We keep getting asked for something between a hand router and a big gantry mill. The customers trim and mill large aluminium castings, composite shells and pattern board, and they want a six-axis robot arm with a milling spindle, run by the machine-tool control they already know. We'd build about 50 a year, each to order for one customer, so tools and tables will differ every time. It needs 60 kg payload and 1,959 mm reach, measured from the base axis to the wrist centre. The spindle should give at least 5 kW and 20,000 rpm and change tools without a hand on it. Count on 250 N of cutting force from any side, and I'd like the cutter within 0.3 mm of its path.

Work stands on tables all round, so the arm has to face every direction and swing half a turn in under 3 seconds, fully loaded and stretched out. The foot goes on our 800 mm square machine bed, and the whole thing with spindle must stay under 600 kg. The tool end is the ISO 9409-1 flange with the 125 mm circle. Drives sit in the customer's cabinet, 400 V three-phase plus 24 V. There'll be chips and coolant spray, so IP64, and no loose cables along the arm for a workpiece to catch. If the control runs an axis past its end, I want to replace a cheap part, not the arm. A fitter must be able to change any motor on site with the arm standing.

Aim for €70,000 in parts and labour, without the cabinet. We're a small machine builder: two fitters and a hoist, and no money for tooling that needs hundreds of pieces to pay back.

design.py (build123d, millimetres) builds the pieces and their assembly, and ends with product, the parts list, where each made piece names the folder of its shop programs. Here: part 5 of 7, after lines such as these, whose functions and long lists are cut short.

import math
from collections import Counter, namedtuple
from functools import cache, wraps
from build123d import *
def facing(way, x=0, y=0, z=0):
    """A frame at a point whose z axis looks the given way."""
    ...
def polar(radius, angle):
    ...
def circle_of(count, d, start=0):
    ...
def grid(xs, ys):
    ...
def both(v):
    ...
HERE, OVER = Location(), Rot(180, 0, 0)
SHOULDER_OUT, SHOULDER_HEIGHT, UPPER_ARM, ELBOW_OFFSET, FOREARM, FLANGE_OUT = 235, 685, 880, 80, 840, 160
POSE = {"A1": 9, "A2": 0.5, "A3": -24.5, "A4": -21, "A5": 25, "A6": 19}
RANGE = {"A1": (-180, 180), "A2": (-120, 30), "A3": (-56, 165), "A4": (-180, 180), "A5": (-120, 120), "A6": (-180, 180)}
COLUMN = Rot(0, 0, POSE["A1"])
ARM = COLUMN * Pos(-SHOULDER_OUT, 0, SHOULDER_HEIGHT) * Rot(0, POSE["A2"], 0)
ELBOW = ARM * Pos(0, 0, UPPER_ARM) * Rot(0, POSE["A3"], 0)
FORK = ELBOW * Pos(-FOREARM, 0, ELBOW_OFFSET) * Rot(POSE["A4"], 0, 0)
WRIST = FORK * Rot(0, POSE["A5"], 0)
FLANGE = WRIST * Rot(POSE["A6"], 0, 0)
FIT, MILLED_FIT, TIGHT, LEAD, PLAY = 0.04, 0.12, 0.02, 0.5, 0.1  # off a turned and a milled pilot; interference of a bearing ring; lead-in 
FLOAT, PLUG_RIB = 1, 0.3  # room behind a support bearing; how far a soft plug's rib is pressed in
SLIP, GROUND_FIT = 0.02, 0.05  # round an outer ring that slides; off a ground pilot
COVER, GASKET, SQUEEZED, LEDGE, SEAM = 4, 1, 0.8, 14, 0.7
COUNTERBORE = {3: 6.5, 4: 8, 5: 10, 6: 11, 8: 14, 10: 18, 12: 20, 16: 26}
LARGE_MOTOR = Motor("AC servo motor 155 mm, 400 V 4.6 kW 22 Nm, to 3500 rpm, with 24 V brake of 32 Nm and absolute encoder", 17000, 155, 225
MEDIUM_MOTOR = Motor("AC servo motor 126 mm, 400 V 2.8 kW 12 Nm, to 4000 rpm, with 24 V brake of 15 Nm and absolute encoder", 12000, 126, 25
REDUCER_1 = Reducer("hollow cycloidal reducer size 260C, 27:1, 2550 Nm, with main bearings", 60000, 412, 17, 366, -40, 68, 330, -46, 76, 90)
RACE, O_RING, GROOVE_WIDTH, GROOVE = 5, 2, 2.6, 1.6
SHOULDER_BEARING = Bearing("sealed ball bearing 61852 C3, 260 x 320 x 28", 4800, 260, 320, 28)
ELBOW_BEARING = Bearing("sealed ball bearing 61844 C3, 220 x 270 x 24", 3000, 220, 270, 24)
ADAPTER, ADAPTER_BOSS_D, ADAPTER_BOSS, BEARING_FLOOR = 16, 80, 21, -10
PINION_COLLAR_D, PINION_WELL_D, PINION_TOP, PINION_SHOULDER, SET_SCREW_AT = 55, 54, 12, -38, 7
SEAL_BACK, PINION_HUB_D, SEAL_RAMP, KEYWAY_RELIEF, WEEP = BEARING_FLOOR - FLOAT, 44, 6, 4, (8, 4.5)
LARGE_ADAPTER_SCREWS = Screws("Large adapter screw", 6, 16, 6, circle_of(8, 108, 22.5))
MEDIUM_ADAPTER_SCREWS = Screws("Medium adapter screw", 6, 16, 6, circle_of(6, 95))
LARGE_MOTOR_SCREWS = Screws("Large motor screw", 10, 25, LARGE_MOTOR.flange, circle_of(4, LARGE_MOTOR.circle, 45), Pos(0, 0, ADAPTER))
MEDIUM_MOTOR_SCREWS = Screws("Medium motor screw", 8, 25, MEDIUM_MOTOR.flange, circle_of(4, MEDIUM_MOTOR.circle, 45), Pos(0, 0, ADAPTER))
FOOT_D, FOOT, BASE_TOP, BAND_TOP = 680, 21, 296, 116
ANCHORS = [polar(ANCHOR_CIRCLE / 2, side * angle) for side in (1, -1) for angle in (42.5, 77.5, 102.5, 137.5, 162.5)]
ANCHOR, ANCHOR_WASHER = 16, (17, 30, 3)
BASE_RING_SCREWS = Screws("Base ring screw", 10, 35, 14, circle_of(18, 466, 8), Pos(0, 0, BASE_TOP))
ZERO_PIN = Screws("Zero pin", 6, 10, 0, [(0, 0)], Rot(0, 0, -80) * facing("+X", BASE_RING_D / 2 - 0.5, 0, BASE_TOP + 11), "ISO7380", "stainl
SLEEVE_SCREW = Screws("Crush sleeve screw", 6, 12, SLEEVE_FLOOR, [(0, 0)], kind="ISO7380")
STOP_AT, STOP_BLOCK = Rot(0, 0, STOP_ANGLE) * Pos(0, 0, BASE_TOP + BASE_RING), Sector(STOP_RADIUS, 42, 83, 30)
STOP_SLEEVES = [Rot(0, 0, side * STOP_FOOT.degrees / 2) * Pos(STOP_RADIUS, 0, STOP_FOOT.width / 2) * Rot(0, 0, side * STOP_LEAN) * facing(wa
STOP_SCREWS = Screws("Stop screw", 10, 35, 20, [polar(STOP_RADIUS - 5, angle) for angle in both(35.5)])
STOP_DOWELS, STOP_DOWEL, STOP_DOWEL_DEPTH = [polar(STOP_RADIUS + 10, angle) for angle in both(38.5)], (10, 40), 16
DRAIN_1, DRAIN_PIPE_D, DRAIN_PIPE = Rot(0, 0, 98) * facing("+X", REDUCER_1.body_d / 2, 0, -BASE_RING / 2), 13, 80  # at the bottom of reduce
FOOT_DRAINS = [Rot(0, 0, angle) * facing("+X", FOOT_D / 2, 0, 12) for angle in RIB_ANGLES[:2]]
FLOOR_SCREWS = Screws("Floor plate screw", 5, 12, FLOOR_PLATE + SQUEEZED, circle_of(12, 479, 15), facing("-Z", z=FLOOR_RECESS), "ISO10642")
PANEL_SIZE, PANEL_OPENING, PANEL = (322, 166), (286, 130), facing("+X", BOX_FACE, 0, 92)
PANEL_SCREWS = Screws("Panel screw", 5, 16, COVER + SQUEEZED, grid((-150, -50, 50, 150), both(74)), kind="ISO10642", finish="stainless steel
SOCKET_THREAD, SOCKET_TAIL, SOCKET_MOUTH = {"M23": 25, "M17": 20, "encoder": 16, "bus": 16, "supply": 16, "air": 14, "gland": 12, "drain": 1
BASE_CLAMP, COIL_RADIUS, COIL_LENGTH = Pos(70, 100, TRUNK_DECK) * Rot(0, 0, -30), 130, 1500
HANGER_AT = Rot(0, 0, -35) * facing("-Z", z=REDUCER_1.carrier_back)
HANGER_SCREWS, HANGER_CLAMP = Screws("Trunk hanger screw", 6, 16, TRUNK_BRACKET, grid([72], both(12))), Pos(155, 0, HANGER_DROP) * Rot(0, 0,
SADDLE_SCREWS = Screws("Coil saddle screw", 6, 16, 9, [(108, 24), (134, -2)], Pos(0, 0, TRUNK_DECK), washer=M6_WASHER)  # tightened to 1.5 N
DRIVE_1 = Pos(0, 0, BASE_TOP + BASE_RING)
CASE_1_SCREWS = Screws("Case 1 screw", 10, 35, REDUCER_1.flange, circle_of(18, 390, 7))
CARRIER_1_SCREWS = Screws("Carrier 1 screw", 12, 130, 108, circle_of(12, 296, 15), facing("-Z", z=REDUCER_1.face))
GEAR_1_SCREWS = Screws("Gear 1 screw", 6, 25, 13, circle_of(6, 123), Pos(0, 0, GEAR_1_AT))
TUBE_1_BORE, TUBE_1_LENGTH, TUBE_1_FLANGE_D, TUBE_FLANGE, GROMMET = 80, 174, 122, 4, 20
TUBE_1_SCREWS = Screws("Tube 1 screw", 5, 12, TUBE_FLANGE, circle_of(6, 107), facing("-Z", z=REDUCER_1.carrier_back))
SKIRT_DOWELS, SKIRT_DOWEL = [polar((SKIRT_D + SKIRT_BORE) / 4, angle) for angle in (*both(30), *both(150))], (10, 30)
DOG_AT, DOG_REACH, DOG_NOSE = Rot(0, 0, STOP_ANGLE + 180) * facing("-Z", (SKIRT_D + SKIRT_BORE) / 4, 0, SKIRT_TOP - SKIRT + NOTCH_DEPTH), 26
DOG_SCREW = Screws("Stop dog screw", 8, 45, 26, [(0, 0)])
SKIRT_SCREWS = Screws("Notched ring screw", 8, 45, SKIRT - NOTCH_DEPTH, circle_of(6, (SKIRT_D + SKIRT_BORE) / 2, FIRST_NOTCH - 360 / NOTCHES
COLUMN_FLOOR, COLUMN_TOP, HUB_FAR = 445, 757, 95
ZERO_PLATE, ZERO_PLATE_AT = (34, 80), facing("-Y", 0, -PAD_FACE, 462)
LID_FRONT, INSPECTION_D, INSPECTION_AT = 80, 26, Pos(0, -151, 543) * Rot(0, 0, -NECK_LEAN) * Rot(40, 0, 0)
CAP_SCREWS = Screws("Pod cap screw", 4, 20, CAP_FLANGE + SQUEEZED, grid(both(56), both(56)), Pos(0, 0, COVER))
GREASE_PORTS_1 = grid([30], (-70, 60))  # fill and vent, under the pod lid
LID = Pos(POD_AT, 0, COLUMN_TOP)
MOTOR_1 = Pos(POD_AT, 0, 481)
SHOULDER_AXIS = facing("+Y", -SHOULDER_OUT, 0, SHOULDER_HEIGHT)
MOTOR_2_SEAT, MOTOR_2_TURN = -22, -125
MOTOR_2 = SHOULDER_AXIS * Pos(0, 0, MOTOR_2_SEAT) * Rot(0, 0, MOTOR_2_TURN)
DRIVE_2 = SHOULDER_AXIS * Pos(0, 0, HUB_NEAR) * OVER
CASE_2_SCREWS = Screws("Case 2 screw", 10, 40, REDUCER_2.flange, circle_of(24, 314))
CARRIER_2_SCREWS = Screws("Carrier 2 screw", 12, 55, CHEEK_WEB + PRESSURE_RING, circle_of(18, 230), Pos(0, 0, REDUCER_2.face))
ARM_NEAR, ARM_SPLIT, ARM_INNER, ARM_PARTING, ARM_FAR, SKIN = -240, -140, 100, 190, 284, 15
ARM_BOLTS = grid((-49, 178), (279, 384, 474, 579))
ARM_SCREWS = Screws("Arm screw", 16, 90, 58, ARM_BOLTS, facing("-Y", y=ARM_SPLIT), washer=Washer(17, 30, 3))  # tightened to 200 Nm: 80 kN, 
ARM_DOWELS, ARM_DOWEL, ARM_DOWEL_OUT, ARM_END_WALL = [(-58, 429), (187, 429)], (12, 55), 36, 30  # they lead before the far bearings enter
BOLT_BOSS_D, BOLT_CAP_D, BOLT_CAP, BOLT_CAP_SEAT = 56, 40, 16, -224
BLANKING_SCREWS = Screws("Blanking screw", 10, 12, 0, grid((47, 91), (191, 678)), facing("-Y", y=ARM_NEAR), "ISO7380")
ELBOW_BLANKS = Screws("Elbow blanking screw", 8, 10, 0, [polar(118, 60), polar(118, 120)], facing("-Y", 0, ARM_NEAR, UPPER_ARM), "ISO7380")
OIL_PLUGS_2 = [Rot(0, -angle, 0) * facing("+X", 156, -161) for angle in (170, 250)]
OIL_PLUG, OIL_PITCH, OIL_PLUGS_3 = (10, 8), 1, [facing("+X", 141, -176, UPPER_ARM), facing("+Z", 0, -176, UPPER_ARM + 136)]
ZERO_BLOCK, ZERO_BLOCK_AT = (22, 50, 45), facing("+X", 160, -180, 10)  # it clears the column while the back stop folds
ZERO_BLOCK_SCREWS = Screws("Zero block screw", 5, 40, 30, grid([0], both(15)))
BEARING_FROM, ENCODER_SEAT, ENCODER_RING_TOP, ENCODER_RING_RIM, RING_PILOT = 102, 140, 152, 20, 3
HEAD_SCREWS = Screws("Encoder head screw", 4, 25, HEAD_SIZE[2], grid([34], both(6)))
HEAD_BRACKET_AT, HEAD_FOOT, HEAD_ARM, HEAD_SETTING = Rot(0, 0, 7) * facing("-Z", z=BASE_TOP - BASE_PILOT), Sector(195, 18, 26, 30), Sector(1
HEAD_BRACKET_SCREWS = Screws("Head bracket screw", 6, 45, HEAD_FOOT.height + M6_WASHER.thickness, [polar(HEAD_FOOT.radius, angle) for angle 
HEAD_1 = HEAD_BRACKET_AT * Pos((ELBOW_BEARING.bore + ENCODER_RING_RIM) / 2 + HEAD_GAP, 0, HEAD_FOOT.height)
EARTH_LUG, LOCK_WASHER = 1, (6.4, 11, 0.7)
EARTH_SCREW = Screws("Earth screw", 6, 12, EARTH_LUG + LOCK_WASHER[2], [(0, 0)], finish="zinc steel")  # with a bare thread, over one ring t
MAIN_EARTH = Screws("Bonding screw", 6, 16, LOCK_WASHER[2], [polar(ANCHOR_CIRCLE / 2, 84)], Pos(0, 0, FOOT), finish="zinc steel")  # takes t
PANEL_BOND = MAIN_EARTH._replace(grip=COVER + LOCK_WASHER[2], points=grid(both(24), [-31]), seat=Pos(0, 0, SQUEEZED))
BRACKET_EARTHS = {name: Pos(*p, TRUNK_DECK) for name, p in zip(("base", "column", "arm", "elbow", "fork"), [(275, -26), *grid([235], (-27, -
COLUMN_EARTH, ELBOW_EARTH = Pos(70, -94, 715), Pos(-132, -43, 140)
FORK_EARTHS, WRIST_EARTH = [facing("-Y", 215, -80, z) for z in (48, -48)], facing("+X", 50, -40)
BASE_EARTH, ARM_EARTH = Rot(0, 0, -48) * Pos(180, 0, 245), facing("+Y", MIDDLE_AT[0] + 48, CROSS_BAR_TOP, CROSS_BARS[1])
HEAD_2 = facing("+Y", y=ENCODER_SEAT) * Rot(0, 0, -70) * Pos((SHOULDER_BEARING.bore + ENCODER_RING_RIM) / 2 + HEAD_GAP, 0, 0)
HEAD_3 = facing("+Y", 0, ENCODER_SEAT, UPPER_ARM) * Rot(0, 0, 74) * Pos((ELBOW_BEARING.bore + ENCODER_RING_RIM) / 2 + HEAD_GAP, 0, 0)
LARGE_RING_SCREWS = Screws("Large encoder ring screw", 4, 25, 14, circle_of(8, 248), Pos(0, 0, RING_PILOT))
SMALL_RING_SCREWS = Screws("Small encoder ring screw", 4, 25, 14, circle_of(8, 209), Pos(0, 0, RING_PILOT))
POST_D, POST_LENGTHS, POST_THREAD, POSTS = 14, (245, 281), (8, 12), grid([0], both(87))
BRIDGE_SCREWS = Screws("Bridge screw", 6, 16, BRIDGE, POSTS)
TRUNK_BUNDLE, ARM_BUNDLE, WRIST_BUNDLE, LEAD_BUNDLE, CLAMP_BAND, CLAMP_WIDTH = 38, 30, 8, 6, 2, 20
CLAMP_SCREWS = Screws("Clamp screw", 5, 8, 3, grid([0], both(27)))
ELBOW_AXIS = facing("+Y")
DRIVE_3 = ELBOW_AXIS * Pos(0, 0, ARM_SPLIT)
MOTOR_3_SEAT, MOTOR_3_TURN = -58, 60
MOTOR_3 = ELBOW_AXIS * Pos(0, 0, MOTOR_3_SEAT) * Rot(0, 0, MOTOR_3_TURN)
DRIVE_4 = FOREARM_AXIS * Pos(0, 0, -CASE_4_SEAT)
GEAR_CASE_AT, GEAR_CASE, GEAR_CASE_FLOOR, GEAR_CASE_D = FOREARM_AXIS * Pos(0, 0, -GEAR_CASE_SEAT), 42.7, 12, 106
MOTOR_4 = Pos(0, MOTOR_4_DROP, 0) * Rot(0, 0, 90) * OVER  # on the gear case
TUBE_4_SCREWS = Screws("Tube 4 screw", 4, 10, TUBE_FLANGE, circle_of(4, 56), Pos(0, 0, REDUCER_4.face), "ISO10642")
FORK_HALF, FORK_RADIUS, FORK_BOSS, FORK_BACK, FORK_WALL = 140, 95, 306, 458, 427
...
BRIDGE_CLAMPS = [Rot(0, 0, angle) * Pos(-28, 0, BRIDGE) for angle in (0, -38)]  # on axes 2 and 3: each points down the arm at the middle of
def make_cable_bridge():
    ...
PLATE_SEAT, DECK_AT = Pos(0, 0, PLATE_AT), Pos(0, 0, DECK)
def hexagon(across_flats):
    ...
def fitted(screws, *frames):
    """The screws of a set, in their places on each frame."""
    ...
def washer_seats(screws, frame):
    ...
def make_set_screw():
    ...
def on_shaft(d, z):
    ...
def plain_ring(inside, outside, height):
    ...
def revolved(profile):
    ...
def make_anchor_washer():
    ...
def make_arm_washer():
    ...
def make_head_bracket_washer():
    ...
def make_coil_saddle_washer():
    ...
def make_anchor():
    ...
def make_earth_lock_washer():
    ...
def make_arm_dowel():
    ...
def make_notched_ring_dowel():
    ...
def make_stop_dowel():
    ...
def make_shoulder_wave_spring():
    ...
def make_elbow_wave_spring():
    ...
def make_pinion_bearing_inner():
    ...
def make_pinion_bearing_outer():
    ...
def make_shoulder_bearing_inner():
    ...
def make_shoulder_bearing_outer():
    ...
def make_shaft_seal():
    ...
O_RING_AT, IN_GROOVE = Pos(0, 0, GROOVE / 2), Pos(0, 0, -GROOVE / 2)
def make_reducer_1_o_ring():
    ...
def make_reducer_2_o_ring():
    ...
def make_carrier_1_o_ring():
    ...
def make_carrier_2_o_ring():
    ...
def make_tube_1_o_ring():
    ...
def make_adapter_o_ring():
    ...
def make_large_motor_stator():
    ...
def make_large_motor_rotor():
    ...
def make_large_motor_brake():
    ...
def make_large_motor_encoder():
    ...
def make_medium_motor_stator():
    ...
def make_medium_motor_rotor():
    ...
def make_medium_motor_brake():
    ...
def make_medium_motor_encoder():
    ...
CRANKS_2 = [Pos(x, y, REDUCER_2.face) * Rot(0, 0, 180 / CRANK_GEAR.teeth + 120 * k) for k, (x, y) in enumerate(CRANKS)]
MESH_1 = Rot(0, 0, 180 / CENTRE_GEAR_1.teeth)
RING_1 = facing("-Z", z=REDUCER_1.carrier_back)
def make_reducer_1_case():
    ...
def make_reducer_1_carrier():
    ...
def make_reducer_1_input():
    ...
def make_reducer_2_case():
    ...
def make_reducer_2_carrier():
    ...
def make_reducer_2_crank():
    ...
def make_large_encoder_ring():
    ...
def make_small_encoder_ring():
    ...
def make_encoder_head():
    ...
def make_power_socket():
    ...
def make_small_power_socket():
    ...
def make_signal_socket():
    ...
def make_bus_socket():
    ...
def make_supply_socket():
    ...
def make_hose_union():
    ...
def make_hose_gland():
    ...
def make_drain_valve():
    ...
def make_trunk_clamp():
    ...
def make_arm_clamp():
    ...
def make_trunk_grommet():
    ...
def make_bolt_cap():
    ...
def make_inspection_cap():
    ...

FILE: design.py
@bought("lubrication extension M10 x 1, 80 long", 60, "zinc steel")
def make_drain_pipe():
    size, length = OIL_PLUG
    with BuildPart() as pipe:
        turn([(6, -length), (size, -length, LEAD), (size, 0), (DRAIN_PIPE_D, 0), (DRAIN_PIPE_D, DRAIN_PIPE), (6, DRAIN_PIPE)], [(size, 0, -length, OIL_PITCH)])
        slab(hexagon(DRAIN_PIPE_D + 1), DRAIN_PIPE - 10, DRAIN_PIPE)
        thread("plug", Pos(0, 0, DRAIN_PIPE), [(0, 0)], size, length + 3, OIL_PITCH)
    return pipe.part


@bought("hex socket sealing plug DIN 906 M10 x 1", 4, "blackened steel")
def make_oil_plug():
    size, length = OIL_PLUG
    with BuildPart() as plug:
        turn([(0, -length - 2), (size, -length - 2, 1), (size, -2, LEAD), (0, -2)], [(size, -2, -length - 2, OIL_PITCH)])
        slab(hexagon(size / 2), -6, 0, mode=Mode.SUBTRACT)
    return plug.part


# ================================================================ spindle and tool
SPINDLE = "motor spindle 400 V 6 kW 24000 rpm, HSK-E50, water cooled, pneumatic tool release"


def spindle_shaft_profile(play):
    return [(0, HOLDER_FACE - play), (80 + play, HOLDER_FACE - play), (80 + play, HOLDER_FACE + 9 + play), (55 + play, HOLDER_FACE + 9 + play), (55 + play, -110 - play), (74 + 10 * play, -110 - play),
            (74 + 10 * play, 50 + play), (40 + play, 50 + play), (40 + play, 150 + play), (0, 150 + play)]


@bought(SPINDLE, 15500, "#c6c6d0 paint", "aluminium 6061-T6")
def make_spindle_body():
    (low, high), half, (x, y, socket) = SPINDLE_BODY, SPINDLE_HALF, SPINDLE_SIGNAL
    feet = SPINDLE_AT.inverse() * TOOL_FACE
    with BuildPart() as body:
        slab(outline([(half, -half, 3), (half, half, 3), (-38, half, 3), (-half - 2, 38, 3), (-half - 2, -38, 3), (-38, -half, 3)]), low, high)
        spin([(0, SPINDLE_NOSE), (2 * half + 8, SPINDLE_NOSE, 1), (2 * half + 8, low - 1), (2 * half - 4, low - 1), (2 * half - 4, high), (2 * half - 1, high), (2 * half - 1, 98), (2 * half - 8, 100), (2 * half - 8, SPINDLE_TOP, 4), (68, SPINDLE_TOP), (68, 277, 2), (0, 277)])
        width, length, depth = SPINDLE_RECESS
        wall, slot = half - SPINDLE_SCREWS.grip - width, COUNTERBORE[SPINDLE_SCREWS.size] + 1
        for side in both(half):
            slab(rounded(width, length, 3, wall + width / 2), *both(depth), facing("-Y", y=side), Mode.SUBTRACT)
        for aside, z in SPINDLE_SCREWS.points:
            rows = zip((-1, *SPINDLE_SCALLOP), (0, 0, slot))
            blend([(wall - back, Pos(aside + math.copysign(out, aside), z) * oblong(*sorted((0, math.copysign(slot, aside))), slot / 2)) for back, out in rows], facing("+X"), mode=Mode.SUBTRACT)
        terminals = Pos(x, y) * Rot(0, 0, -30)
        slab(rounded(52, 52, 2), 102, 163, terminals)  # terminal block, and the screws of its lid
        slab(discs(5, grid(both(19), both(21))), 25, 27, terminals * facing("-Y", z=132))
        slab(discs(6, [(0, (low + SPINDLE_NOSE) / 2)]), half - 2, half + 5, Rot(0, 0, -42) * facing("-Y"), Mode.SUBTRACT)
        spin([(0, 163), (44, 163), (44, 205, 3), (26, 205), (26, socket), (0, socket)], Pos(x, y))
        slab(rounded(40, 24, 2, -80), 125, 160)
        plate = Rot(0, 0, 32) * facing("-Y", z=141)
        slab(rounded(46, 42, 2), 60, half - 2, plate)  # rating plate and its rivets
        slab(discs(4, grid(both(19), both(17))), half - 2, half - 1, plate)
        slab(discs(6, [(0, 215)]), half - 10, half, Rot(0, 0, 24) * facing("-Y"), Mode.SUBTRACT)
        tube(24, 13, *both(3), facing("-Y", half + 2, -12, SPINDLE_TOP - 12))  # lifting eye
        clear(SPINDLE_SCREWS, feet)
        back, (hole, slotted) = feet * SPINDLE_SCREWS.seat * Rot(0, 180, 0), SPINDLE_DOWELS
        drill("dowel", back, [hole], TOOL_DOWEL[0] + SLIP, TOOL_DOWEL[1] / 2 + 1, "ream")
        slab(oblong(*both(FLOAT), (TOOL_DOWEL[0] + SLIP) / 2), -TOOL_DOWEL[1] / 2 - 1, 0, back * Pos(slotted) * Rot(0, 0, 90), Mode.SUBTRACT)
        spin(spindle_shaft_profile(PLAY), mode=Mode.SUBTRACT)
    return body.part


@bought(SPINDLE, 2000, "blackened steel")
def make_spindle_nose():
    with BuildPart() as nose:
        spin([(0, HOLDER_FACE + 10), (104, HOLDER_FACE + 10, 2), (107, SPINDLE_NOSE), (0, SPINDLE_NOSE)])
        spin(spindle_shaft_profile(PLAY), mode=Mode.SUBTRACT)
    return nose.part


HOLDER_TAPER = [(TAPER_D, HOLDER_FACE), (TAPER_D - 2.5, HOLDER_FACE + 25), (0, HOLDER_FACE + 25)]


@bought(SPINDLE, 7500, "blackened steel")
def make_spindle_shaft():
    with BuildPart() as shaft:
        spin(spindle_shaft_profile(0))
        spin([(0, HOLDER_FACE), *HOLDER_TAPER], mode=Mode.SUBTRACT)
    return shaft.part


def ribbed(d, z0, z1, count):
    step = (z1 - z0) / count
    return [(d - 3 * (k % 4 > 1), z0 + step * (k // 4 + (0, 0.8, 0.8, 1)[k % 4])) for k in range(4 * count)]


@bought(SPINDLE, 300, "#8f8783 paint", "zinc")
def make_spindle_socket():
    with BuildPart() as socket:
        spin([(0, -75), *ribbed(36, -75, 0, 3), (0, 0)])
        slab(rounded(40, 24, 2, -80 - SPINDLE_POWER[0]), 125 - SPINDLE_POWER[2], 160 - SPINDLE_POWER[2], mode=Mode.SUBTRACT)
    return socket.part


@bought(SPINDLE, 250, "#8f8783 paint", "zinc")
def make_spindle_plug():
    return revolved([(0, 0), *ribbed(39, 0, SPINDLE_PLUG, 5), (0, SPINDLE_PLUG)])


@bought(SPINDLE, 10, "#2f7fd0 plastic", "acetal (POM)")
def make_spindle_fitting():
    return plain_ring(0, 13, FITTING)


PRESET_TOOL = "preset tool: collet chuck HSK-E50 ER20 with two-flute end mill 8 x 63"


@bought(PRESET_TOOL, 620, "blackened steel")
def make_tool_holder():
    with BuildPart() as holder:
        spin([(CUTTER_D, COLLET_FACE), (26, COLLET_FACE), (35, COLLET_FACE + 7), (35, HOLDER_FACE - 26), (50, HOLDER_FACE - 26), (50, HOLDER_FACE - 21), (43, HOLDER_FACE - 18), (50, HOLDER_FACE - 15),
              (50, HOLDER_FACE), *HOLDER_TAPER, (0, COLLET_FACE + 30), (CUTTER_D, COLLET_FACE + 30)])
        tube(8, 0, 20, 26, Rot(0, 0, 10) * facing("-Y", z=HOLDER_FACE - 7), Mode.SUBTRACT)  # seat of a data chip
    return holder.part


@bought(PRESET_TOOL, 22, "blackened steel", "tool steel O1")
def make_cutter():
    with BuildPart() as cutter:
        tube(CUTTER_D, 0, TOOL_TIP, COLLET_FACE + 30)
        for flute in discs(0.6 * CUTTER_D, circle_of(2, CUTTER_D, 90)).faces():
            add(Solid.extrude_linear_with_rotation(Pos(0, 0, TOOL_TIP - 1) * flute, (0, 0, TOOL_TIP - 1), (0, 0, 21), 150), mode=Mode.SUBTRACT)
    return cutter.part


@bought("ball-joint conduit holder NW48 with rod clamp", 620, "black plastic", "PA6-GF30")
def make_hose_holder():
    hose = facing("+X", z=HOSE_HEIGHT)
    with BuildPart() as holder:
        spin([(0, -188), (62, -188, 8), (70, -152), (90, -142, 8), (96, -98, 8), (80, -92), (0, -92)], hose)
        spin([(0, 0), (76, 0), (76, 26), (88, 28, 3), (84, HOSE_MOUTH, 5), (0, HOSE_MOUTH)], HOSE_BALL)
        slab(rounded(62, 52, 12, 6), STAY_LENGTH - 56, STAY_LENGTH - 8, STAY_AT)
        slab(outline([(-140, 256), (-104, 214, 6), (-70, 222), (-75, 256)]), *both(18), facing("-Y"))
        tube(69, 0, -179, -170, hose)  # band round the cable star
        slab(discs(7, [(-118, 249), (-102, 244), (-108, 232), (-92, 234)]), *both(21), facing("-Y"))  # screw heads of the shell and of the rod clamp
        slab(discs(10, grid(both(13), [STAY_LENGTH - 32])), 30, 42, STAY_AT * facing("+X"))
        tube(40, 0, -190, -120, hose, Mode.SUBTRACT)
        tube(HOSE_D, 0, -18, HOSE_MOUTH + 10, HOSE_BALL, Mode.SUBTRACT)
        tube(STAY_D, 0, 0, STAY_LENGTH + 1, STAY_AT, Mode.SUBTRACT)
    return holder.part


# ================================================================ hose retractor and valve plate
RETRACTOR = f"hose retractor for conduit NW48, {STROKE} mm stroke, with a spring of 0.08 N/mm and {SPRING_FREE} mm free length"
RETRACTOR_AXIS, HOSE_AXIS = facing("+X", 0, FAR_RAIL_ROW, RETRACTOR_SEAM), facing("+X", 0, HOSE_LANE, RETRACTOR_SEAM)


def retractor_body(inset, mode=Mode.ADD):
    rows = ((RETRACTOR_MOUTH - 10, RETRACTOR_SECTION), (RETRACTOR_STEP, RETRACTOR_SECTION), (RETRACTOR_STEP + 42, RETRACTOR_HEAD), (RETRACTOR_BACK - inset, RETRACTOR_HEAD))
    plan = [(RETRACTOR_MOUTH, -170), (RETRACTOR_MOUTH, -18), (RETRACTOR_CORNER, 100), (RETRACTOR_CORNER, 170), (RETRACTOR_BACK + 20, 170), (RETRACTOR_BACK + 20, -170)]
    with BuildPart() as body:
        blend([(x, rounded(width - 2 * inset, height - 2 * inset, 20 - inset)) for x, (width, height) in rows], RETRACTOR_AXIS)
        slab(outline(plan), DECK, 2 * RETRACTOR_SEAM, Pos(inset, FAR_RAIL_ROW), Mode.INTERSECT)
    add(body.part, mode=mode)


def retractor_shell(side):
    half = RETRACTOR_SECTION[1] / 2
    floor = RETRACTOR_SEAM + side * (half - RETRACTOR_WALL)
    with BuildPart() as shell:
        retractor_body(-5)
        slab(discs(2000), *sorted((RETRACTOR_SEAM, RETRACTOR_SEAM + 4 * side)), mode=Mode.INTERSECT)  # seam flange
        retractor_body(0)
        for y, front in zip(both(RETRACTOR_RIBS), (RETRACTOR_MOUTH, RETRACTOR_CORNER)):
            slab(rounded(14, 14, 3, y, side * half), front + 4, RETRACTOR_STEP - 86, RETRACTOR_AXIS)  # ribs
        slab(discs(9, [(RETRACTOR_STUDS[0], side * RETRACTOR_STUDS[1])]), *both(RETRACTOR_SECTION[0] / 2 + 2), facing("-Y", 0, FAR_RAIL_ROW, RETRACTOR_SEAM))  # screw heads
        slab(discs(2000), *sorted((RETRACTOR_SEAM, RETRACTOR_SEAM + 200 * side)), mode=Mode.INTERSECT)
        if side > 0:
            for x in RETRACTOR_STRAPS:
                slab(outline([(x - 24, half - 2), (x - 12, half + 17, 4), (x + 12, half + 17, 4), (x + 24, half - 2)]), *both(RETRACTOR_RIBS + 16), facing("-Y", 0, FAR_RAIL_ROW, RETRACTOR_SEAM))
        else:
            (front, back), foot = RETRACTOR_STRAPS, floor - DECK - RAIL
            for sketch in (rounded(22, 2 * RAIL, 4, front), rounded(22, 2 * RAIL, 4, back), rounded(back - front, 5, 1, (front + back) / 2)):
                slab(sketch, 0, foot - 2, RETRACTOR_SCREWS.seat)
            clear(RETRACTOR_SCREWS, top=foot + 1)
            slab(rounded(80, 46, 12, *RETRACTOR_INLET), floor - 14, floor + 6, mode=Mode.SUBTRACT)
        retractor_body(RETRACTOR_WALL, Mode.SUBTRACT)
        first, last = SLIDER_AT - STROKE - SLIDER_STOP / 2, SLIDER_AT + SLIDER + SLIDER_STOP / 2  # the slider's guide and stops
        slab(rounded(last - first, 4, 1, (first + last) / 2, HOSE_LANE - SLIDER_SIDE / 2 - 2.5), *sorted((floor + side, floor - 24 * side)))
        for x in (first, last):
            slab(rounded(SLIDER_STOP, 70, 1, x, HOSE_LANE), *sorted((floor + side, floor - SLIDER_STOP * side)))
        if side < 0:
            slab(rounded(30, 55, 3, y=-12.5) - discs(DRESS_BUNDLE), *both(CLAMP_WIDTH / 2), STRAIN_RELIEF)
        tube(HOSE_D + 10, 0, RETRACTOR_MOUTH - 10, RETRACTOR_MOUTH + 10, HOSE_AXIS, Mode.SUBTRACT)
        tube(104, 0, RETRACTOR_MOUTH - 10, RETRACTOR_MOUTH, HOSE_AXIS, Mode.SUBTRACT)
    return shell.part


@bought(RETRACTOR, 2900, "#1c1b22 plastic", "PA6-GF30")
def make_retractor_tray():
    return retractor_shell(-1)


@bought(RETRACTOR, 2200, "#1c1b22 plastic", "PA6-GF30")
def make_retractor_lid():
    return retractor_shell(1)


@bought(RETRACTOR, 250, "#1c1b22 plastic", "PA6")
def make_retractor_trumpet():
    with BuildPart() as trumpet:
        spin([(HOSE_D + 10, RETRACTOR_MOUTH), (104, RETRACTOR_MOUTH), (104, RETRACTOR_OUTLET + 14, 12), (148, RETRACTOR_OUTLET + 4), (148, RETRACTOR_OUTLET), (HOSE_D + 22, RETRACTOR_OUTLET + 2, 22)])
        slab(discs(12, circle_of(4, 106, 45)), RETRACTOR_OUTLET + 10, RETRACTOR_MOUTH - 12)  # screw bosses
    return trumpet.part


LATCHES = [Pos(x, FAR_RAIL_ROW - RETRACTOR_RIBS, RETRACTOR_SEAM + z) for x, z in (
    *grid(RETRACTOR_STRAPS, [RETRACTOR_SECTION[1] / 2 + 17]), (RETRACTOR_STRAPS[1] - 28, RETRACTOR_SECTION[1] / 2 + 7), (RETRACTOR_BACK - 14, RETRACTOR_HEAD[1] / 2))]


@bought(RETRACTOR, 4, "#c0392b plastic", "PA6")
def make_retractor_latch():
    with BuildPart() as latch:
        slab(rounded(14, 24, 3), 0, 6)
    return latch.part


@bought(RETRACTOR, 300, "grey plastic", "PA6")
def make_retractor_slider():
    with BuildPart() as slider:
        slab(rounded(SLIDER_SIDE, SLIDER_SIDE, 16) - discs(HOSE_D), 0, SLIDER)
    return slider.part


@bought(RETRACTOR, 570, "steel", "spring steel")
def make_retractor_spring():
    length, radius = SLIDER_AT - RETRACTOR_MOUTH - RETRACTOR_WALL - SPRING_WIRE, (SPRING_D - SPRING_WIRE) / 2
    with BuildPart() as spring:
        with BuildLine():
            coil = Helix(length / SPRING_TURNS, length, radius, (0, 0, SPRING_WIRE / 2))
        with BuildSketch(Plane(coil @ 0, z_dir=coil % 0)):
            Circle(SPRING_WIRE / 2)
        sweep(is_frenet=True)
    return spring.part


ALONG_RAIL = facing("+X")
MODULE, VALVES = "field bus I/O module IP67, 24 V, with bus node and M12 ports", "valve block, two 3/2 valves 24 V 1 W, with pressure regulator and pressure switch"

def device_foot(x0, x1, bottom=DEVICE_BOTTOM):
    """It reaches under the rail, where its screws go into slot nuts."""
    slab(rounded(x1 - x0, RAIL + 8, 2, (x0 + x1) / 2, RAIL_ROW - 6), bottom, RAIL_BOTTOM)
    clear(DEVICE_SCREWS._replace(points=[p for p in DEVICE_SCREWS.points if x0 < p[0] < x1]), top=RAIL_BOTTOM - bottom)


def device_section(bottom, top=DEVICE_TOP, inset=0):
    """Its front slopes back to the top."""
    front, back = DEVICE_FRONT + inset, RAIL_FACE - BACK_PLATE
    return outline([(back, bottom), (back, top - inset), (front + DEVICE_BEVEL[0], top - inset, 6), (front, top - inset - DEVICE_BEVEL[1], 8), (front, bottom, 3)])


def sliced(span, bottom, count):
    """A row of like slices, with a seam between each two."""
    pitch = (span[1] - span[0]) / count
    slab(device_section(bottom, inset=1), *span, ALONG_RAIL)
    for k in range(count):
        slab(device_section(bottom), span[0] + k * pitch, span[0] + (k + 1) * pitch - SEAM, ALONG_RAIL)


@bought(MODULE, 210, "black plastic", "PBT-GF30")
def make_module_base():
    (x0, _), (x1, _), end = NODE, MANIFOLD, VALVE_BANK[1] + 8
    with BuildPart() as base:
        slab(outline([(RAIL_FACE, DEVICE_BOTTOM), (RAIL_FACE, MODULE_BASE), (DEVICE_FRONT, MODULE_BASE, 2), (DEVICE_FRONT, DEVICE_BOTTOM, 5)]), x0, x1, ALONG_RAIL)
        across(outline([(x0, MODULE_BASE), (SLICES[1], MODULE_BASE), (SLICES[1], DEVICE_TOP), (x0, DEVICE_TOP)]), RAIL_FACE - BACK_PLATE, RAIL_FACE)
        across(outline([(x0, RAIL_TOP + 1), (end, RAIL_TOP + 1), (end, DEVICE_TOP + 3, 6), (x0, DEVICE_TOP + 3, 6)]), RAIL_FACE, RAIL_BACK)
        for seat in (*PORT_SEATS, OUTPUT_PORT):
            spin([(0, -PORT), (18, -PORT), (18, -4), (12, -3), (12, 0), (0, 0)], seat)
        device_foot(x0, x1)
    return base.part


@bought(MODULE, 3, "nickel", "brass C360")
def make_port_cap():
    return revolved([(0, 0), (16, 0), (16, 6, 3), (0, 6)])


@bought(MODULE, 240, "#efedec plastic", "PBT-GF30")
def make_io_module():
    with BuildPart() as module:
        sliced(SLICES, MODULE_BASE, 10)
    return module.part


@bought(MODULE, 70, "#aeabb2 plastic", "PBT-GF30")
def make_bus_node():
    with BuildPart() as node:
        slab(device_section(MODULE_BASE, DEVICE_TOP - 6), *NODE, ALONG_RAIL)
        tube(14, 0, -PORT, 0, BUS_PORT)
        across(rounded(14, 12, 2, NODE[1] - 10, DEVICE_TOP - 20), DEVICE_FRONT, DEVICE_FRONT + 17, Mode.SUBTRACT)  # window of its lamps
    return node.part


@bought(MODULE, 50, "#efedec plastic", "PBT-GF30")
def make_module_end_plate():
    with BuildPart() as plate:
        across(outline(END_PLATE), DEVICE_FRONT - 2, RAIL_FACE)
        fillet(edges_at(plate, DEVICE_FRONT - 2), 1.5)
    return plate.part


@bought(VALVES, 420, "#b9b7bd paint", "aluminium 6061-T6")
def make_valve_block():
    (x0, x1), valves = VALVE_BANK, 4
    with BuildPart() as block:
        slab(outline([(RAIL_FACE, DEVICE_BOTTOM), (RAIL_FACE, MODULE_BASE), (DEVICE_FRONT, MODULE_BASE, 2), (DEVICE_FRONT, DEVICE_BOTTOM, 3)]), *MANIFOLD, ALONG_RAIL)
        sliced(VALVE_BANK, RAIL_BOTTOM, valves)
        across(discs(5, grid([x0 + (k + 0.5) * (x1 - x0) / valves for k in range(valves)], (207, 216))), DEVICE_FRONT, DEVICE_FRONT + 3, Mode.SUBTRACT)  # hand overrides and screws
        device_foot(*MANIFOLD)
        for seat in (REGULATOR_AT, *VALVE_PORTS):
            spin([*STEM, (0, 0)], seat, Mode.SUBTRACT)
    return block.part


@bought(VALVES, 30, "#1f7fdc plastic", "acetal (POM)")
def make_regulator():
    with BuildPart() as knob:
        spin([*STEM, (20, 0), (20, 8), (30, 8, 2), (28, REGULATOR, 4), (0, REGULATOR)])
        slab(discs(3, circle_of(12, 30, 15)), 20, REGULATOR, mode=Mode.SUBTRACT)
    return knob.part


@bought(VALVES, 8, "#1f6fc4 plastic", "acetal (POM)")
def make_valve_fitting():
    return revolved([*STEM, (12, 0), (12, FITTING - 4), (9, FITTING - 4), (9, FITTING - 2), (12, FITTING - 2), (12, FITTING), (0, FITTING)])


@bought(VALVES, 14, "#1f6fc4 plastic", "acetal (POM)")
def make_throttle_fitting():
    return revolved([*STEM, (11, 0), (11, 10), (18, 10, 2), (18, THROTTLE - 12, 2), (12, THROTTLE - 10), (12, THROTTLE), (0, THROTTLE)])


@bought(VALVES, 60, "black plastic", "PBT-GF30")
def make_valve_hood():
    (x0, x1), bottom = HOOD, HOOD_PORT.position.Z
    with BuildPart() as hood:
        across(rounded(x1 - x0, RAIL_TOP + 2 - bottom, 4, (x0 + x1) / 2, (RAIL_TOP + 2 + bottom) / 2), DEVICE_FRONT + 4, RAIL_FACE)
        fillet(edges_at(hood, DEVICE_FRONT + 4), 3)
        slab(rounded(2 * BACK_PLATE, RAIL, 1, RAIL_FACE - BACK_PLATE, RAIL_BOTTOM + RAIL / 2), VALVE_BANK[1], x0 + 4, ALONG_RAIL)
        device_foot(x0, x1, bottom)
    return hood.part


@bought(VALVES, 50, "#c9c7cc plastic", "PBT-GF30")
def make_pressure_switch():
    top, front = SWITCH_LEAD.position.Z, DEVICE_FRONT + 12
    with BuildPart() as switch:
        slab(outline([(RAIL_FACE, top - 48, 2), (RAIL_FACE, top, 2), (front + 12, top, 4), (front, top - 12, 4), (front, top - 48, 8)]), *SWITCH, ALONG_RAIL)
        chamfer(switch.edges().group_by(Axis.X)[-1], 1.5)
    return switch.part


STRUT_PROFILE, WIDE_PROFILE = [f"strut profile {RAIL} x {width} x {end - start}, slot {RAIL_SLOT}, cut and drilled, with cover strip and end caps"
                               for width, (start, end) in ((RAIL, RAIL_ENDS), (2 * RAIL, FAR_RAIL_ENDS))]
SINGLE, DOUBLE = [(0, 0)], grid(both(RAIL / 2), [0])  # the cores of a profile


def slot_section(top, play=0):
    """A rail's slot, from its core up."""
    slot, lip, floor = RAIL_SLOT / 2 - play, RAIL / 2 - RAIL_LIP, RAIL_CORE / 2 + play
    half = [(slot, top), (slot, lip), (2 * slot, lip), (2 * slot, floor + slot), (slot, floor)]
    return outline(half + [(-x, y) for x, y in half[::-1]])


def strut(at, ends, cores, screws):
    with BuildPart() as rail:
        slab(rounded(len(cores) * RAIL, RAIL, 2) - discs(RAIL_BORE, cores), *ends, at)
        for core, angle in [*[(core, angle) for core in cores for angle in (0, 180)], (cores[0], 90), (cores[-1], 270)]:
            slab(slot_section(RAIL), *ends, at * Pos(core) * Rot(0, 0, angle), Mode.SUBTRACT)
        clear(screws, top=screws.grip + (RAIL - RAIL_CORE) / 2)
    return rail.part


def cover_strip(at, start, end):
    with BuildPart() as strip:
        slab(rounded(3, RAIL_SLOT, 0.3, 1.5 - RAIL / 2), start, end, at)
        slab(rounded(1.5, RAIL_SLOT + 2, 0.3, 2.75 - RAIL / 2), start, end, at)
    return strip.part


def end_cap(cores):
    with BuildPart() as cap:
        slab(rounded(len(cores) * RAIL, RAIL, 2), 0, RAIL_CAP)
        for core in cores:
            spin([(0, 0), (0, -10), (RAIL_BORE - 1, -10), (RAIL_BORE + PRESS, -9), (RAIL_BORE + PRESS, 0)], Pos(core))
    return cap.part


@bought(STRUT_PROFILE, 540, "#ecebee paint", "aluminium 6063-T6")
def make_rail():
    return strut(RAIL_AXIS, RAIL_ENDS, SINGLE, RAIL_SCREWS)


@bought(WIDE_PROFILE, 960, "#ecebee paint", "aluminium 6063-T6")
def make_far_rail():
    return strut(FAR_RAIL_AXIS, FAR_RAIL_ENDS, DOUBLE, FAR_RAIL_SCREWS)


@bought(STRUT_PROFILE, 15, "#d0141c plastic", "PVC")
def make_rail_strip():
    return cover_strip(RAIL_AXIS, *RAIL_ENDS)


@bought(WIDE_PROFILE, 3, "#d0141c plastic", "PVC")
def make_far_rail_strip():
    return cover_strip(FAR_RAIL_AXIS * Pos(DOUBLE[0]), FAR_RAIL_ENDS[0], CARRIER_FRONT)


@bought(STRUT_PROFILE, 4, "black plastic", "PA6")
def make_rail_cap():
    return end_cap(SINGLE)


@bought(WIDE_PROFILE, 8, "black plastic", "PA6")
def make_far_rail_cap():
    return end_cap(DOUBLE)


@bought(f"slot nut for slot {RAIL_SLOT}, M6", 9, "zinc steel")
def make_slot_nut():
    with BuildPart() as nut:
        slab(slot_section(RAIL / 2 - LEAD, 0.2), *both(SLOT_NUT / 2), facing("+X", z=-RAIL / 2))
        thread("screw", Pos(0, 0, -LEAD), [(0, 0)], DEVICE_SCREWS.size, (RAIL - RAIL_CORE) / 2 - LEAD)
    return nut.part


# ================================================================ names and steps for the product
PLACES = {}


def name_copies(children):
    count = Counter()
    for child in children:
        count[child.label] += 1
        PLACES[f"{child.label}-{count[child.label]}"] = child.location


def copies(text):
    """Names, parted by commas: "Pin" is every pin, "Pin-2" one of them, and "Pin 2/3" the second third of them."""
    names = []
    for name in (word.strip() for word in text.split(",")):
        piece, share = name.rsplit(" ", 1) if "/" in name else (name, "1/1")
        found, (nth, of) = [copy for copy in PLACES if piece in (copy, copy.rsplit("-", 1)[0])], map(int, share.split("/"))
        names += found[(nth - 1) * len(found) // of:nth * len(found) // of]
    return names


def earth_screws(*numbers):
    return ", ".join(f"Earth lock washer-{k}, Earth screw-{k}" for k in numbers)


def put(text, travel, way=None):
    """A step of the order; without a way, it runs along the piece's own axis."""
    names = copies(text)
    return {"put": names or [text], "from": way or direction(PLACES[names[0]], z=math.copysign(1, travel)), "travel": abs(travel)}


def stack(text, travel):
    """One step for each name, each along its own axis."""
    return [put(name, travel) for name in text.split(",")]


def group(name, first, *steps):
    return {"group": name, "steps": [{"put": copies(first)}, *steps]}


def hinge(name, on, moves, at, **more):
    return {"name": name, "type": "hinge", "on": on, "moves": moves, "at": point(at), "axis": direction(at, z=1), **more}


def slide(name, on, moves, at, **more):
    return hinge(name, on, moves, at, type="slide", **more)


def axis(name, on, moves, at, **more):
    return hinge(name, on, moves, at, range=[limit - POSE[name] for limit in RANGE[name]], **more)


def couple(follows, drive, ratio, between, **more):
    return {"follows": follows, "drive": drive, "ratio": round(ratio, 6), "between": copies(between), **more}


def joined(kind, *pairs):
    """Each copy of the first name is joined to its counterpart, or to the only copy, of the second."""
    return [[copy, copies(others)[k % len(copies(others))], kind] for ones, others in pairs for k, copy in enumerate(copies(ones))]


def end(on, by, at, **more):
    return {"on": on, "by": by, "at": point(at), "out": direction(at, z=1), **more}


def open_end(at):
    """The hose goes on outside the robot."""
    return {"by": "open", "at": point(at), "out": direction(at, z=1)}


def inline(body, by, at, mates):
    """One half of a plug pair that lies in the cable's way."""
    return {"body": body, "by": by, "at": point(at), "out": direction(at, z=1), "mates": mates}


def hold(at, **more):
    return {**more, "at": point(at), "along": direction(at, z=1)}


def clamped(clamp, bundle):
    return hold(PLACES[clamp] * facing("+X", z=bundle / 2 + CLAMP_BAND + 0.5), by=clamp)


def behind(socket, on, by, **more):
    """The wired side of a panel socket; its crimped contacts go in after the cable is threaded, before the panel is screwed on."""
    return end(on, by, PLACES[socket] * facing("-Z", z=-SOCKET_TAIL), drawn=socket, fitted_in_place=True, **more)


def earthed(on, seat, angle):
    """A ring terminal under an earth screw; its wire leaves at the given angle."""
    return end(on, f"ring M{EARTH_SCREW.size}", seat * Rot(0, 0, angle) * facing("+X"), row=direction(seat, z=1))


def before(socket, by, **more):
    return end(socket, by, PLACES[socket] * Pos(0, 0, SOCKET_MOUTH - 5), **more)


def via(frame, *points):
    return [point(frame, *p) for p in points]


def cable(kind, d, start, finish, amps=0):
    return {"kind": kind, "d": d, "from": start, "to": finish, **({"amps": amps} if amps else {})}


def motor_cores(k, amps):
    """Net, colour and current of a wrist motor's eight pins: power, earth, brake and the encoder's pair."""
    cores = (("U", "black", amps), ("V", "black", amps), ("W", "black", amps), ("PE", "green-yellow", 0), ("BRAKE+", "red", 0.5), ("BRAKE-", "blue", 0.5), ("DATA+", "white", 0.1), ("DATA-", "blue", 0.1))
    return [(pin, f"{net}{k}", colour, load) for pin, (net, colour, load) in enumerate(cores, 1)]


def wrist_cable(k, start, finish, amps):
    """Screened as far as the elbow, where its jacket ends."""
    return cable("screened hybrid servo robot cable, 0.34 mm2", 7, start, finish) | {"cores": [[net, str(pin), str(pin), colour, load] for pin, net, colour, load in motor_cores(k, amps)]}


def wrist_cores(k, start, finish, amps):
    """From there its fine cores go on loose, to bear the twist of axes 4 and 5."""
    return [[net, f"{start}.{pin}", f"{finish}.{pin}", f"AWG22 {colour} PTFE 600 V flex", load] for pin, net, colour, load in motor_cores(k, amps)[:6]]


def encoder_pair(k, start, finish):
    return cable("screened twisted pair robot cable", 2.5, start, finish) | {"cores": [[net, str(pin), str(pin), colour, load] for pin, net, colour, load in motor_cores(k, 0)[6:]]}


def coil(start, finish):
    """Points of the trunk's coil round axis 1, anticlockwise from one clamp up to the other: a whole turn, and the angle between them."""
    (x0, y0, z0), (x1, y1, z1), steps = start["at"], finish["at"], 16
    first, last = math.degrees(math.atan2(y0, x0)), math.degrees(math.atan2(y1, x1)) % 360 + 360
    return via(HERE, *[(*polar(COIL_RADIUS, first + (last - first) * k / steps), z0 + (z1 - z0) * k / steps) for k in range(1, steps)])


def stop(joint, at, between):
    return {"joint": joint, "at": at - POSE.get(joint, 0), "between": copies(between)}


def single(name, kind, d, amps, start, way, finish):
    """A harness of one cable or hose."""
    return {"name": name, "ends": {"a": start, "b": finish}, "runs": [["a", *way, "b"]], "cables": [cable(kind, d, "a", "b", amps)]}


if __name__ == "__main__":
    AXIS_1, AXIS_2, AXIS_3, AXIS_4, AXIS_5, AXIS_6 = COLUMN * DRIVE_1, ARM * CHEEK_DRIVE_2, ELBOW * DRIVE_3, FORK * FORK_DRIVE_4, FORK * DRIVE_5, FLANGE * DRIVE_6  # the carriers
    CASE_2, CASE_3, CASE_4, WRIST_CASES = COLUMN * DRIVE_2, ARM * CHEEK_DRIVE_3, ELBOW * DRIVE_4, [WRIST * DRIVE_5, WRIST * DRIVE_6]
    ADAPTERS = [COLUMN * MOTOR_1 * Rot(0, 0, 180), COLUMN * MOTOR_2, ELBOW * MOTOR_3]
    PINIONS = [COLUMN * MOTOR_1, ARM * facing("+Y", y=MOTOR_2_SEAT), ELBOW * facing("+Y", y=MOTOR_3_SEAT)]
    ON_ADAPTER = Pos(0, 0, ADAPTER)
    SMALL_MOTORS = [ELBOW * GEAR_CASE_AT * MOTOR_4, FORK * MOTOR_5]
    SMALL_ROTORS = [SMALL_MOTORS[0] * Rot(0, 0, -90), SMALL_MOTORS[1]]
    SHAFT_5, ROTOR_6 = FORK * facing("+Y", y=GAP_FAR), WRIST * facing("+X", MOTOR_6_SEAT)
    PULLEYS = [FORK * facing("+Y", y=PULLEY_FROM), FORK * facing("+Y", MOTOR_5_AT, PULLEY_FROM) * Rot(0, 0, 180)]
    NECK_2, NECK_3 = COLUMN * SHOULDER_AXIS * Pos(0, 0, BEARING_FROM), ELBOW * ELBOW_AXIS * Pos(0, 0, BEARING_FROM)
    LARGE_RING, SMALL_RINGS = NECK_2 * Pos(0, 0, SHOULDER_BEARING.width), [AXIS_1 * RING_1, NECK_3 * Pos(0, 0, ELBOW_BEARING.width)]
    LINERS = [ARM * facing("+Y", 0, ARM_INNER, z) for z in (0, UPPER_ARM)]
    HEADS, HANGER = [HEAD_1, ARM * HEAD_2, ARM * HEAD_3], AXIS_1 * HANGER_AT
    EARTHS = [BASE_EARTH, COLUMN * COLUMN_EARTH, ARM * ARM_EARTH, ELBOW * ELBOW_EARTH, *[FORK * seat for seat in FORK_EARTHS], WRIST * WRIST_EARTH, *BRACKET_EARTHS.values()]
    SLEEVES, TRUNK_CLAMPS = [STOP_AT * seat for seat in STOP_SLEEVES] + [ARM * seat for seat in ARM_SLEEVES], [BASE_CLAMP, HANGER * HANGER_CLAMP]
    BONDS = [screw for screws, frame in ((MAIN_EARTH, HERE), (PANEL_BOND, PANEL), (BULKHEAD_BOND, ELBOW)) for screw in fitted(screws, frame)]
    BRIDGES, ZEROS = [place * Pos(0, 0, length) for place, length in zip(ADAPTERS[1:], POST_LENGTHS)], [ZERO_1, ARM * ZERO_BLOCK_AT, ARM * ARM_ZERO_3]
    CLAMPS = [BRIDGES[0] * BRIDGE_CLAMPS[0], *[ARM * seat for seat in CROSS_BAR_SEATS], BRIDGES[1] * BRIDGE_CLAMPS[1]]
    TUBE_1, TUBE_4 = AXIS_1 * TUBE_1_SCREWS.seat * OVER, AXIS_4 * TUBE_4_SCREWS.seat * OVER
    PANEL_FACE, DECK_FACE, FORK_FACE = PANEL * ON_GASKET * Pos(0, 0, COVER), ELBOW * DECK_AT, FORK * facing("-Y", y=-FORK_HALF)
    SOCKETS = {size: [PANEL_FACE * Pos(p) for p in points] + [DECK_FACE * Pos(p) for p in BULKHEAD_HOLES.get(size, [])] for size, points in PANEL_HOLES.items()}
    POD, TOOL = COLUMN * LID * ON_GASKET, FLANGE * SPINDLE_AT

    assembly = Compound(children=[
        HERE * make_base(),  # Base-1
        *[Pos(x, y, FOOT) * make_anchor_washer() for x, y in ANCHORS],  # Anchor washer
        *[Pos(x, y, FOOT + ANCHOR_WASHER[2]) * make_anchor() for x, y in ANCHORS],  # Anchor
        FLOOR_SCREWS.seat * make_floor_gasket(),  # Floor gasket-1
        FLOOR_SCREWS.seat * ON_GASKET * make_floor_plate(),  # Floor plate-1
        *fitted(FLOOR_SCREWS, HERE),  # Floor plate screw
        PANEL * make_panel_gasket(),  # Panel gasket-1
        PANEL * ON_GASKET * make_connector_panel(),  # Connector panel-1
        *fitted(PANEL_SCREWS, PANEL),  # Panel screw
        *[place * make_power_socket() for place in SOCKETS["M23"]],  # Power socket
        *[place * make_small_power_socket() for place in SOCKETS["M17"]],  # Small power socket
        *[place * make_signal_socket() for place in SOCKETS["encoder"]],  # Signal socket
        *[place * make_bus_socket() for place in SOCKETS["bus"]],  # Bus socket
        *[place * make_supply_socket() for place in SOCKETS["supply"]],  # Supply socket
        *[place * make_hose_union() for place in SOCKETS["air"]],  # Hose union
        *[place * make_hose_gland() for place in SOCKETS["gland"]],  # Hose gland
        *[place * make_drain_valve() for place in (*FOOT_DRAINS, ELBOW * HATCH.ledge * ON_GASKET * Pos(*HATCH_DRAIN, COVER))],  # Drain valve
        HERE * make_trunk_bracket(),  # Trunk bracket-1
        HERE * make_coil_saddle(),  # Coil saddle-1
        *[place * make_coil_saddle_washer() for place in washer_seats(SADDLE_SCREWS, HERE)],  # Coil saddle washer
        *fitted(SADDLE_SCREWS, HERE),  # Coil saddle screw
        *BONDS,  # Bonding screw
        BASE_RING_SCREWS.seat * make_base_ring(),  # Base ring-1
        *fitted(BASE_RING_SCREWS, HERE),  # Base ring screw
        *fitted(ZERO_PIN, HERE),  # Zero pin
        STOP_AT * make_stop_block(),  # Stop block-1
        *fitted(STOP_SCREWS, STOP_AT),  # Stop screw
        STOP_AT * make_stop_slider(),  # Stop slider-1
        *[STOP_AT * Pos(x, y, -STOP_DOWEL_DEPTH) * make_stop_dowel() for x, y in STOP_DOWELS],  # Stop dowel
        *[place * make_long_crush_sleeve() for place in SLEEVES[:2]],  # Long crush sleeve
        *[place * make_medium_crush_sleeve() for place in SLEEVES[2:4]],  # Medium crush sleeve
        *[place * make_short_crush_sleeve() for place in SLEEVES[4:]],  # Short crush sleeve
        *fitted(SLEEVE_SCREW, *SLEEVES),  # Crush sleeve screw
        HEAD_BRACKET_AT * make_head_bracket(),  # Head bracket-1
        *[place * make_head_bracket_washer() for place in washer_seats(HEAD_BRACKET_SCREWS, HEAD_BRACKET_AT)],  # Head bracket washer
        *fitted(HEAD_BRACKET_SCREWS, HEAD_BRACKET_AT),  # Head bracket screw
        DRIVE_1 * DRAIN_1 * make_drain_pipe(),  # Drain pipe-1

        DRIVE_1 * make_reducer_1_case(),  # Reducer 1 case-1
        DRIVE_1 * O_RING_AT * make_reducer_1_o_ring(),  # Reducer 1 o ring-1
        *fitted(CASE_1_SCREWS, DRIVE_1),  # Case 1 screw
        AXIS_1 * make_reducer_1_carrier(),  # Reducer 1 carrier-1
        AXIS_1 * Pos(0, 0, REDUCER_1.face) * IN_GROOVE * make_carrier_1_o_ring(),  # Carrier 1 o ring-1
        AXIS_1 * TUBE_1_SCREWS.seat * IN_GROOVE * make_tube_1_o_ring(),  # Tube 1 o ring-1
        *fitted(CARRIER_1_SCREWS, AXIS_1),  # Carrier 1 screw
        AXIS_1 * MESH_1 * make_reducer_1_input(),  # Reducer 1 input-1
        AXIS_1 * MESH_1 * GEAR_1_SCREWS.seat * make_centre_gear_1(),  # Centre gear 1-1
        *fitted(GEAR_1_SCREWS, AXIS_1 * MESH_1),  # Gear 1 screw
        TUBE_1 * make_cable_tube_1(),  # Cable tube 1-1
        *fitted(TUBE_1_SCREWS, AXIS_1),  # Tube 1 screw
        TUBE_1 * Pos(0, 0, TUBE_1_LENGTH - GROMMET) * make_trunk_grommet(),  # Trunk grommet-1
        HANGER * make_trunk_hanger(),  # Trunk hanger-1
        *fitted(HANGER_SCREWS, HANGER),  # Trunk hanger screw
        COLUMN * make_column(),  # Column-1
        COLUMN * SKIRT_AT * make_notched_ring(),  # Notched ring-1
        *fitted(SKIRT_SCREWS, COLUMN),  # Notched ring screw
        *[COLUMN * SKIRT_AT * Pos(x, y, -SKIRT_DOWEL[1] / 2) * make_notched_ring_dowel() for x, y in SKIRT_DOWELS],  # Notched ring dowel
        COLUMN * DOG_AT * make_stop_dog(),  # Stop dog-1
        *fitted(DOG_SCREW, COLUMN * DOG_AT),  # Stop dog screw
        COLUMN * ZERO_PLATE_AT * make_zero_plate(),  # Zero plate-1
        COLUMN * INSPECTION_AT * make_inspection_cap(),  # Inspection cap-1
        COLUMN * LID * make_pod_gasket(),  # Pod gasket-1
        POD * make_pod_lid(),  # Pod lid-1
        *fitted(POD_LID.screws, COLUMN * LID),  # Pod lid screw
        POD * CAP_SCREWS.seat * make_cap_gasket(),  # Cap gasket-1
        POD * CAP_SCREWS.seat * ON_GASKET * make_pod_cap(),  # Pod cap-1
        *fitted(CAP_SCREWS, POD),  # Pod cap screw

        *[place * make_large_adapter() for place in ADAPTERS[:2]],  # Large adapter

        *fitted(LARGE_ADAPTER_SCREWS, *ADAPTERS[:2]),  # Large adapter screw
        ADAPTERS[2] * make_medium_adapter(),  # Medium adapter-1
        *fitted(MEDIUM_ADAPTER_SCREWS, ADAPTERS[2]),  # Medium adapter screw
        *[place * IN_GROOVE * make_adapter_o_ring() for place in ADAPTERS],  # Adapter o ring
        *[place * Pos(0, 0, SEAL_BACK) * OVER * make_shaft_seal() for place in ADAPTERS],  # Shaft seal
        *[place * Pos(0, 0, BEARING_FLOOR) * make_pinion_bearing_outer() for place in ADAPTERS],  # Pinion bearing outer
        *[place * Pos(0, 0, BEARING_FLOOR) * make_pinion_bearing_inner() for place in ADAPTERS],  # Pinion bearing inner
        *[place * ON_ADAPTER * make_large_motor_stator() for place in ADAPTERS[:2]],  # Large motor stator
        *[place * ON_ADAPTER * make_large_motor_brake() for place in ADAPTERS[:2]],  # Large motor brake
        *[place * ON_ADAPTER * make_large_motor_encoder() for place in ADAPTERS[:2]],  # Large motor encoder
        *[place * ON_ADAPTER * make_large_motor_rotor() for place in PINIONS[:2]],  # Large motor rotor
        *fitted(LARGE_MOTOR_SCREWS, *ADAPTERS[:2]),  # Large motor screw
        ADAPTERS[2] * ON_ADAPTER * make_medium_motor_stator(),  # Medium motor stator-1
        ADAPTERS[2] * ON_ADAPTER * make_medium_motor_brake(),  # Medium motor brake-1
        ADAPTERS[2] * ON_ADAPTER * make_medium_motor_encoder(),  # Medium motor encoder-1
        PINIONS[2] * ON_ADAPTER * make_medium_motor_rotor(),  # Medium motor rotor-1
        *fitted(MEDIUM_MOTOR_SCREWS, ADAPTERS[2]),  # Medium motor screw
        PINIONS[0] * make_pinion_1(),  # Pinion 1-1
        PINIONS[1] * make_pinion_2(),  # Pinion 2-1
        PINIONS[2] * make_pinion_3(),  # Pinion 3-1
        *[place * on_shaft(motor.shaft, SET_SCREW_AT) * make_set_screw() for place, motor in zip(PINIONS, (LARGE_MOTOR, LARGE_MOTOR, MEDIUM_MOTOR))],  # Set screw
        *[ADAPTERS[1] * Pos(p) * make_cable_post() for p in POSTS],  # Cable post
        *[ADAPTERS[2] * Pos(p) * make_long_cable_post() for p in POSTS],  # Long cable post
        *[place * make_cable_bridge() for place in BRIDGES],  # Cable bridge
        *fitted(BRIDGE_SCREWS, *BRIDGES),  # Bridge screw
        *[place * make_trunk_clamp() for place in TRUNK_CLAMPS],  # Trunk clamp
        *[place * make_arm_clamp() for place in CLAMPS],  # Arm clamp
        *fitted(CLAMP_SCREWS, *TRUNK_CLAMPS, *CLAMPS),  # Clamp screw

        CASE_2 * make_reducer_2_case(),  # Reducer 2 case-1
        CASE_2 * O_RING_AT * make_reducer_2_o_ring(),  # Reducer 2 o ring-1
        *fitted(CASE_2_SCREWS, CASE_2),  # Case 2 screw
        AXIS_2 * make_reducer_2_carrier(),  # Reducer 2 carrier-1
        AXIS_2 * CARRIER_2_SCREWS.seat * IN_GROOVE * make_carrier_2_o_ring(),  # Carrier 2 o ring-1
        *[AXIS_2 * place * make_reducer_2_crank() for place in CRANKS_2],  # Reducer 2 crank
        AXIS_2 * PRESSURE_RING_AT * make_pressure_ring(),  # Pressure ring-1
        *fitted(CARRIER_2_SCREWS, AXIS_2),  # Carrier 2 screw
        NECK_2 * make_shoulder_bearing_inner(),  # Shoulder bearing inner-1
        NECK_2 * make_shoulder_bearing_outer(),  # Shoulder bearing outer-1
        LARGE_RING * make_large_encoder_ring(),  # Large encoder ring-1
        *fitted(LARGE_RING_SCREWS, LARGE_RING),  # Large encoder ring screw
        *[place * make_small_encoder_ring() for place in SMALL_RINGS],  # Small encoder ring
        *fitted(SMALL_RING_SCREWS, *SMALL_RINGS),  # Small encoder ring screw
        *[place * make_encoder_head() for place in HEADS],  # Encoder head
        *fitted(HEAD_SCREWS, *HEADS),  # Encoder head screw
        *[place * Pos(0, 0, EARTH_LUG) * make_earth_lock_washer() for place in EARTHS],  # Earth lock washer
        *[screw.location * Pos(0, 0, -LOCK_WASHER[2]) * make_earth_lock_washer() for screw in BONDS],  # Earth lock washer
        *fitted(EARTH_SCREW, *EARTHS),  # Earth screw

        ARM * make_upper_arm(),  # Upper arm-1
        ARM * make_arm_cheek(),  # Arm cheek-1
        *[ARM * ARM_SCREWS.seat * Pos(x, z, -ARM_DOWEL_OUT) * make_arm_dowel() for x, z in ARM_DOWELS],  # Arm dowel
        ARM * ARM_SCREWS.seat * Pos(0, 0, -GROOVE) * make_passage_gasket(),  # Passage gasket-1
        *[place * make_arm_washer() for place in washer_seats(ARM_SCREWS, ARM)],  # Arm washer
        *fitted(ARM_SCREWS, ARM),  # Arm screw
        LINERS[0] * make_shoulder_liner(),  # Shoulder liner-1
        LINERS[0] * facing("-Z", z=liner_length(SHOULDER_BEARING)) * make_shoulder_wave_spring(),  # Shoulder wave spring-1
        LINERS[1] * make_elbow_liner(),  # Elbow liner-1
        LINERS[1] * facing("-Z", z=liner_length(ELBOW_BEARING)) * make_elbow_wave_spring(),  # Elbow wave spring-1
        *[ARM * facing("-Y", x, BOLT_CAP_SEAT, z) * make_bolt_cap() for x, z in ARM_BOLTS],  # Bolt cap
        *fitted(BLANKING_SCREWS, ARM),  # Blanking screw
        *fitted(ELBOW_BLANKS, ARM),  # Elbow blanking screw
        *[ARM * port * make_oil_plug() for port in OIL_PLUGS_2 + OIL_PLUGS_3],  # Oil plug
        *[COLUMN * Pos(x, y, COLUMN_FLOOR) * make_oil_plug() for x, y in GREASE_PORTS_1],  # Oil plug
        DRIVE_1 * DRAIN_1 * Pos(0, 0, DRAIN_PIPE) * make_oil_plug(),  # Oil plug-7
        *[place * make_zero_block() for place in ZEROS],  # Zero block
        *fitted(ZERO_BLOCK_SCREWS, *ZEROS),  # Zero block screw
        ARM * NEAR_SHOULDER.ledge * make_shoulder_gasket(),  # Shoulder gasket-1
        ARM * NEAR_SHOULDER.ledge * ON_GASKET * make_shoulder_cover(),  # Shoulder cover-1
        *fitted(NEAR_SHOULDER.screws, ARM * NEAR_SHOULDER.ledge),  # Shoulder cover screw
        ARM * FAR_SHOULDER.ledge * make_far_shoulder_gasket(),  # Far shoulder gasket-1
        ARM * FAR_SHOULDER.ledge * ON_GASKET * make_far_shoulder_cover(),  # Far shoulder cover-1
        *fitted(FAR_SHOULDER.screws, ARM * FAR_SHOULDER.ledge),  # Far shoulder cover screw
        ARM * NEAR_ELBOW.ledge * make_elbow_gasket(),  # Elbow gasket-1
        ARM * NEAR_ELBOW.ledge * ON_GASKET * make_elbow_cover(),  # Elbow cover-1
        *fitted(NEAR_ELBOW.screws, ARM * NEAR_ELBOW.ledge),  # Elbow cover screw
        ARM * FAR_ELBOW.ledge * Pos(0, 0, GASKET) * OVER * make_elbow_gasket(),  # Elbow gasket-2
        ARM * FAR_ELBOW.ledge * ON_GASKET * make_far_elbow_cover(),  # Far elbow cover-1
        *fitted(FAR_ELBOW.screws, ARM * FAR_ELBOW.ledge),  # Far elbow cover screw
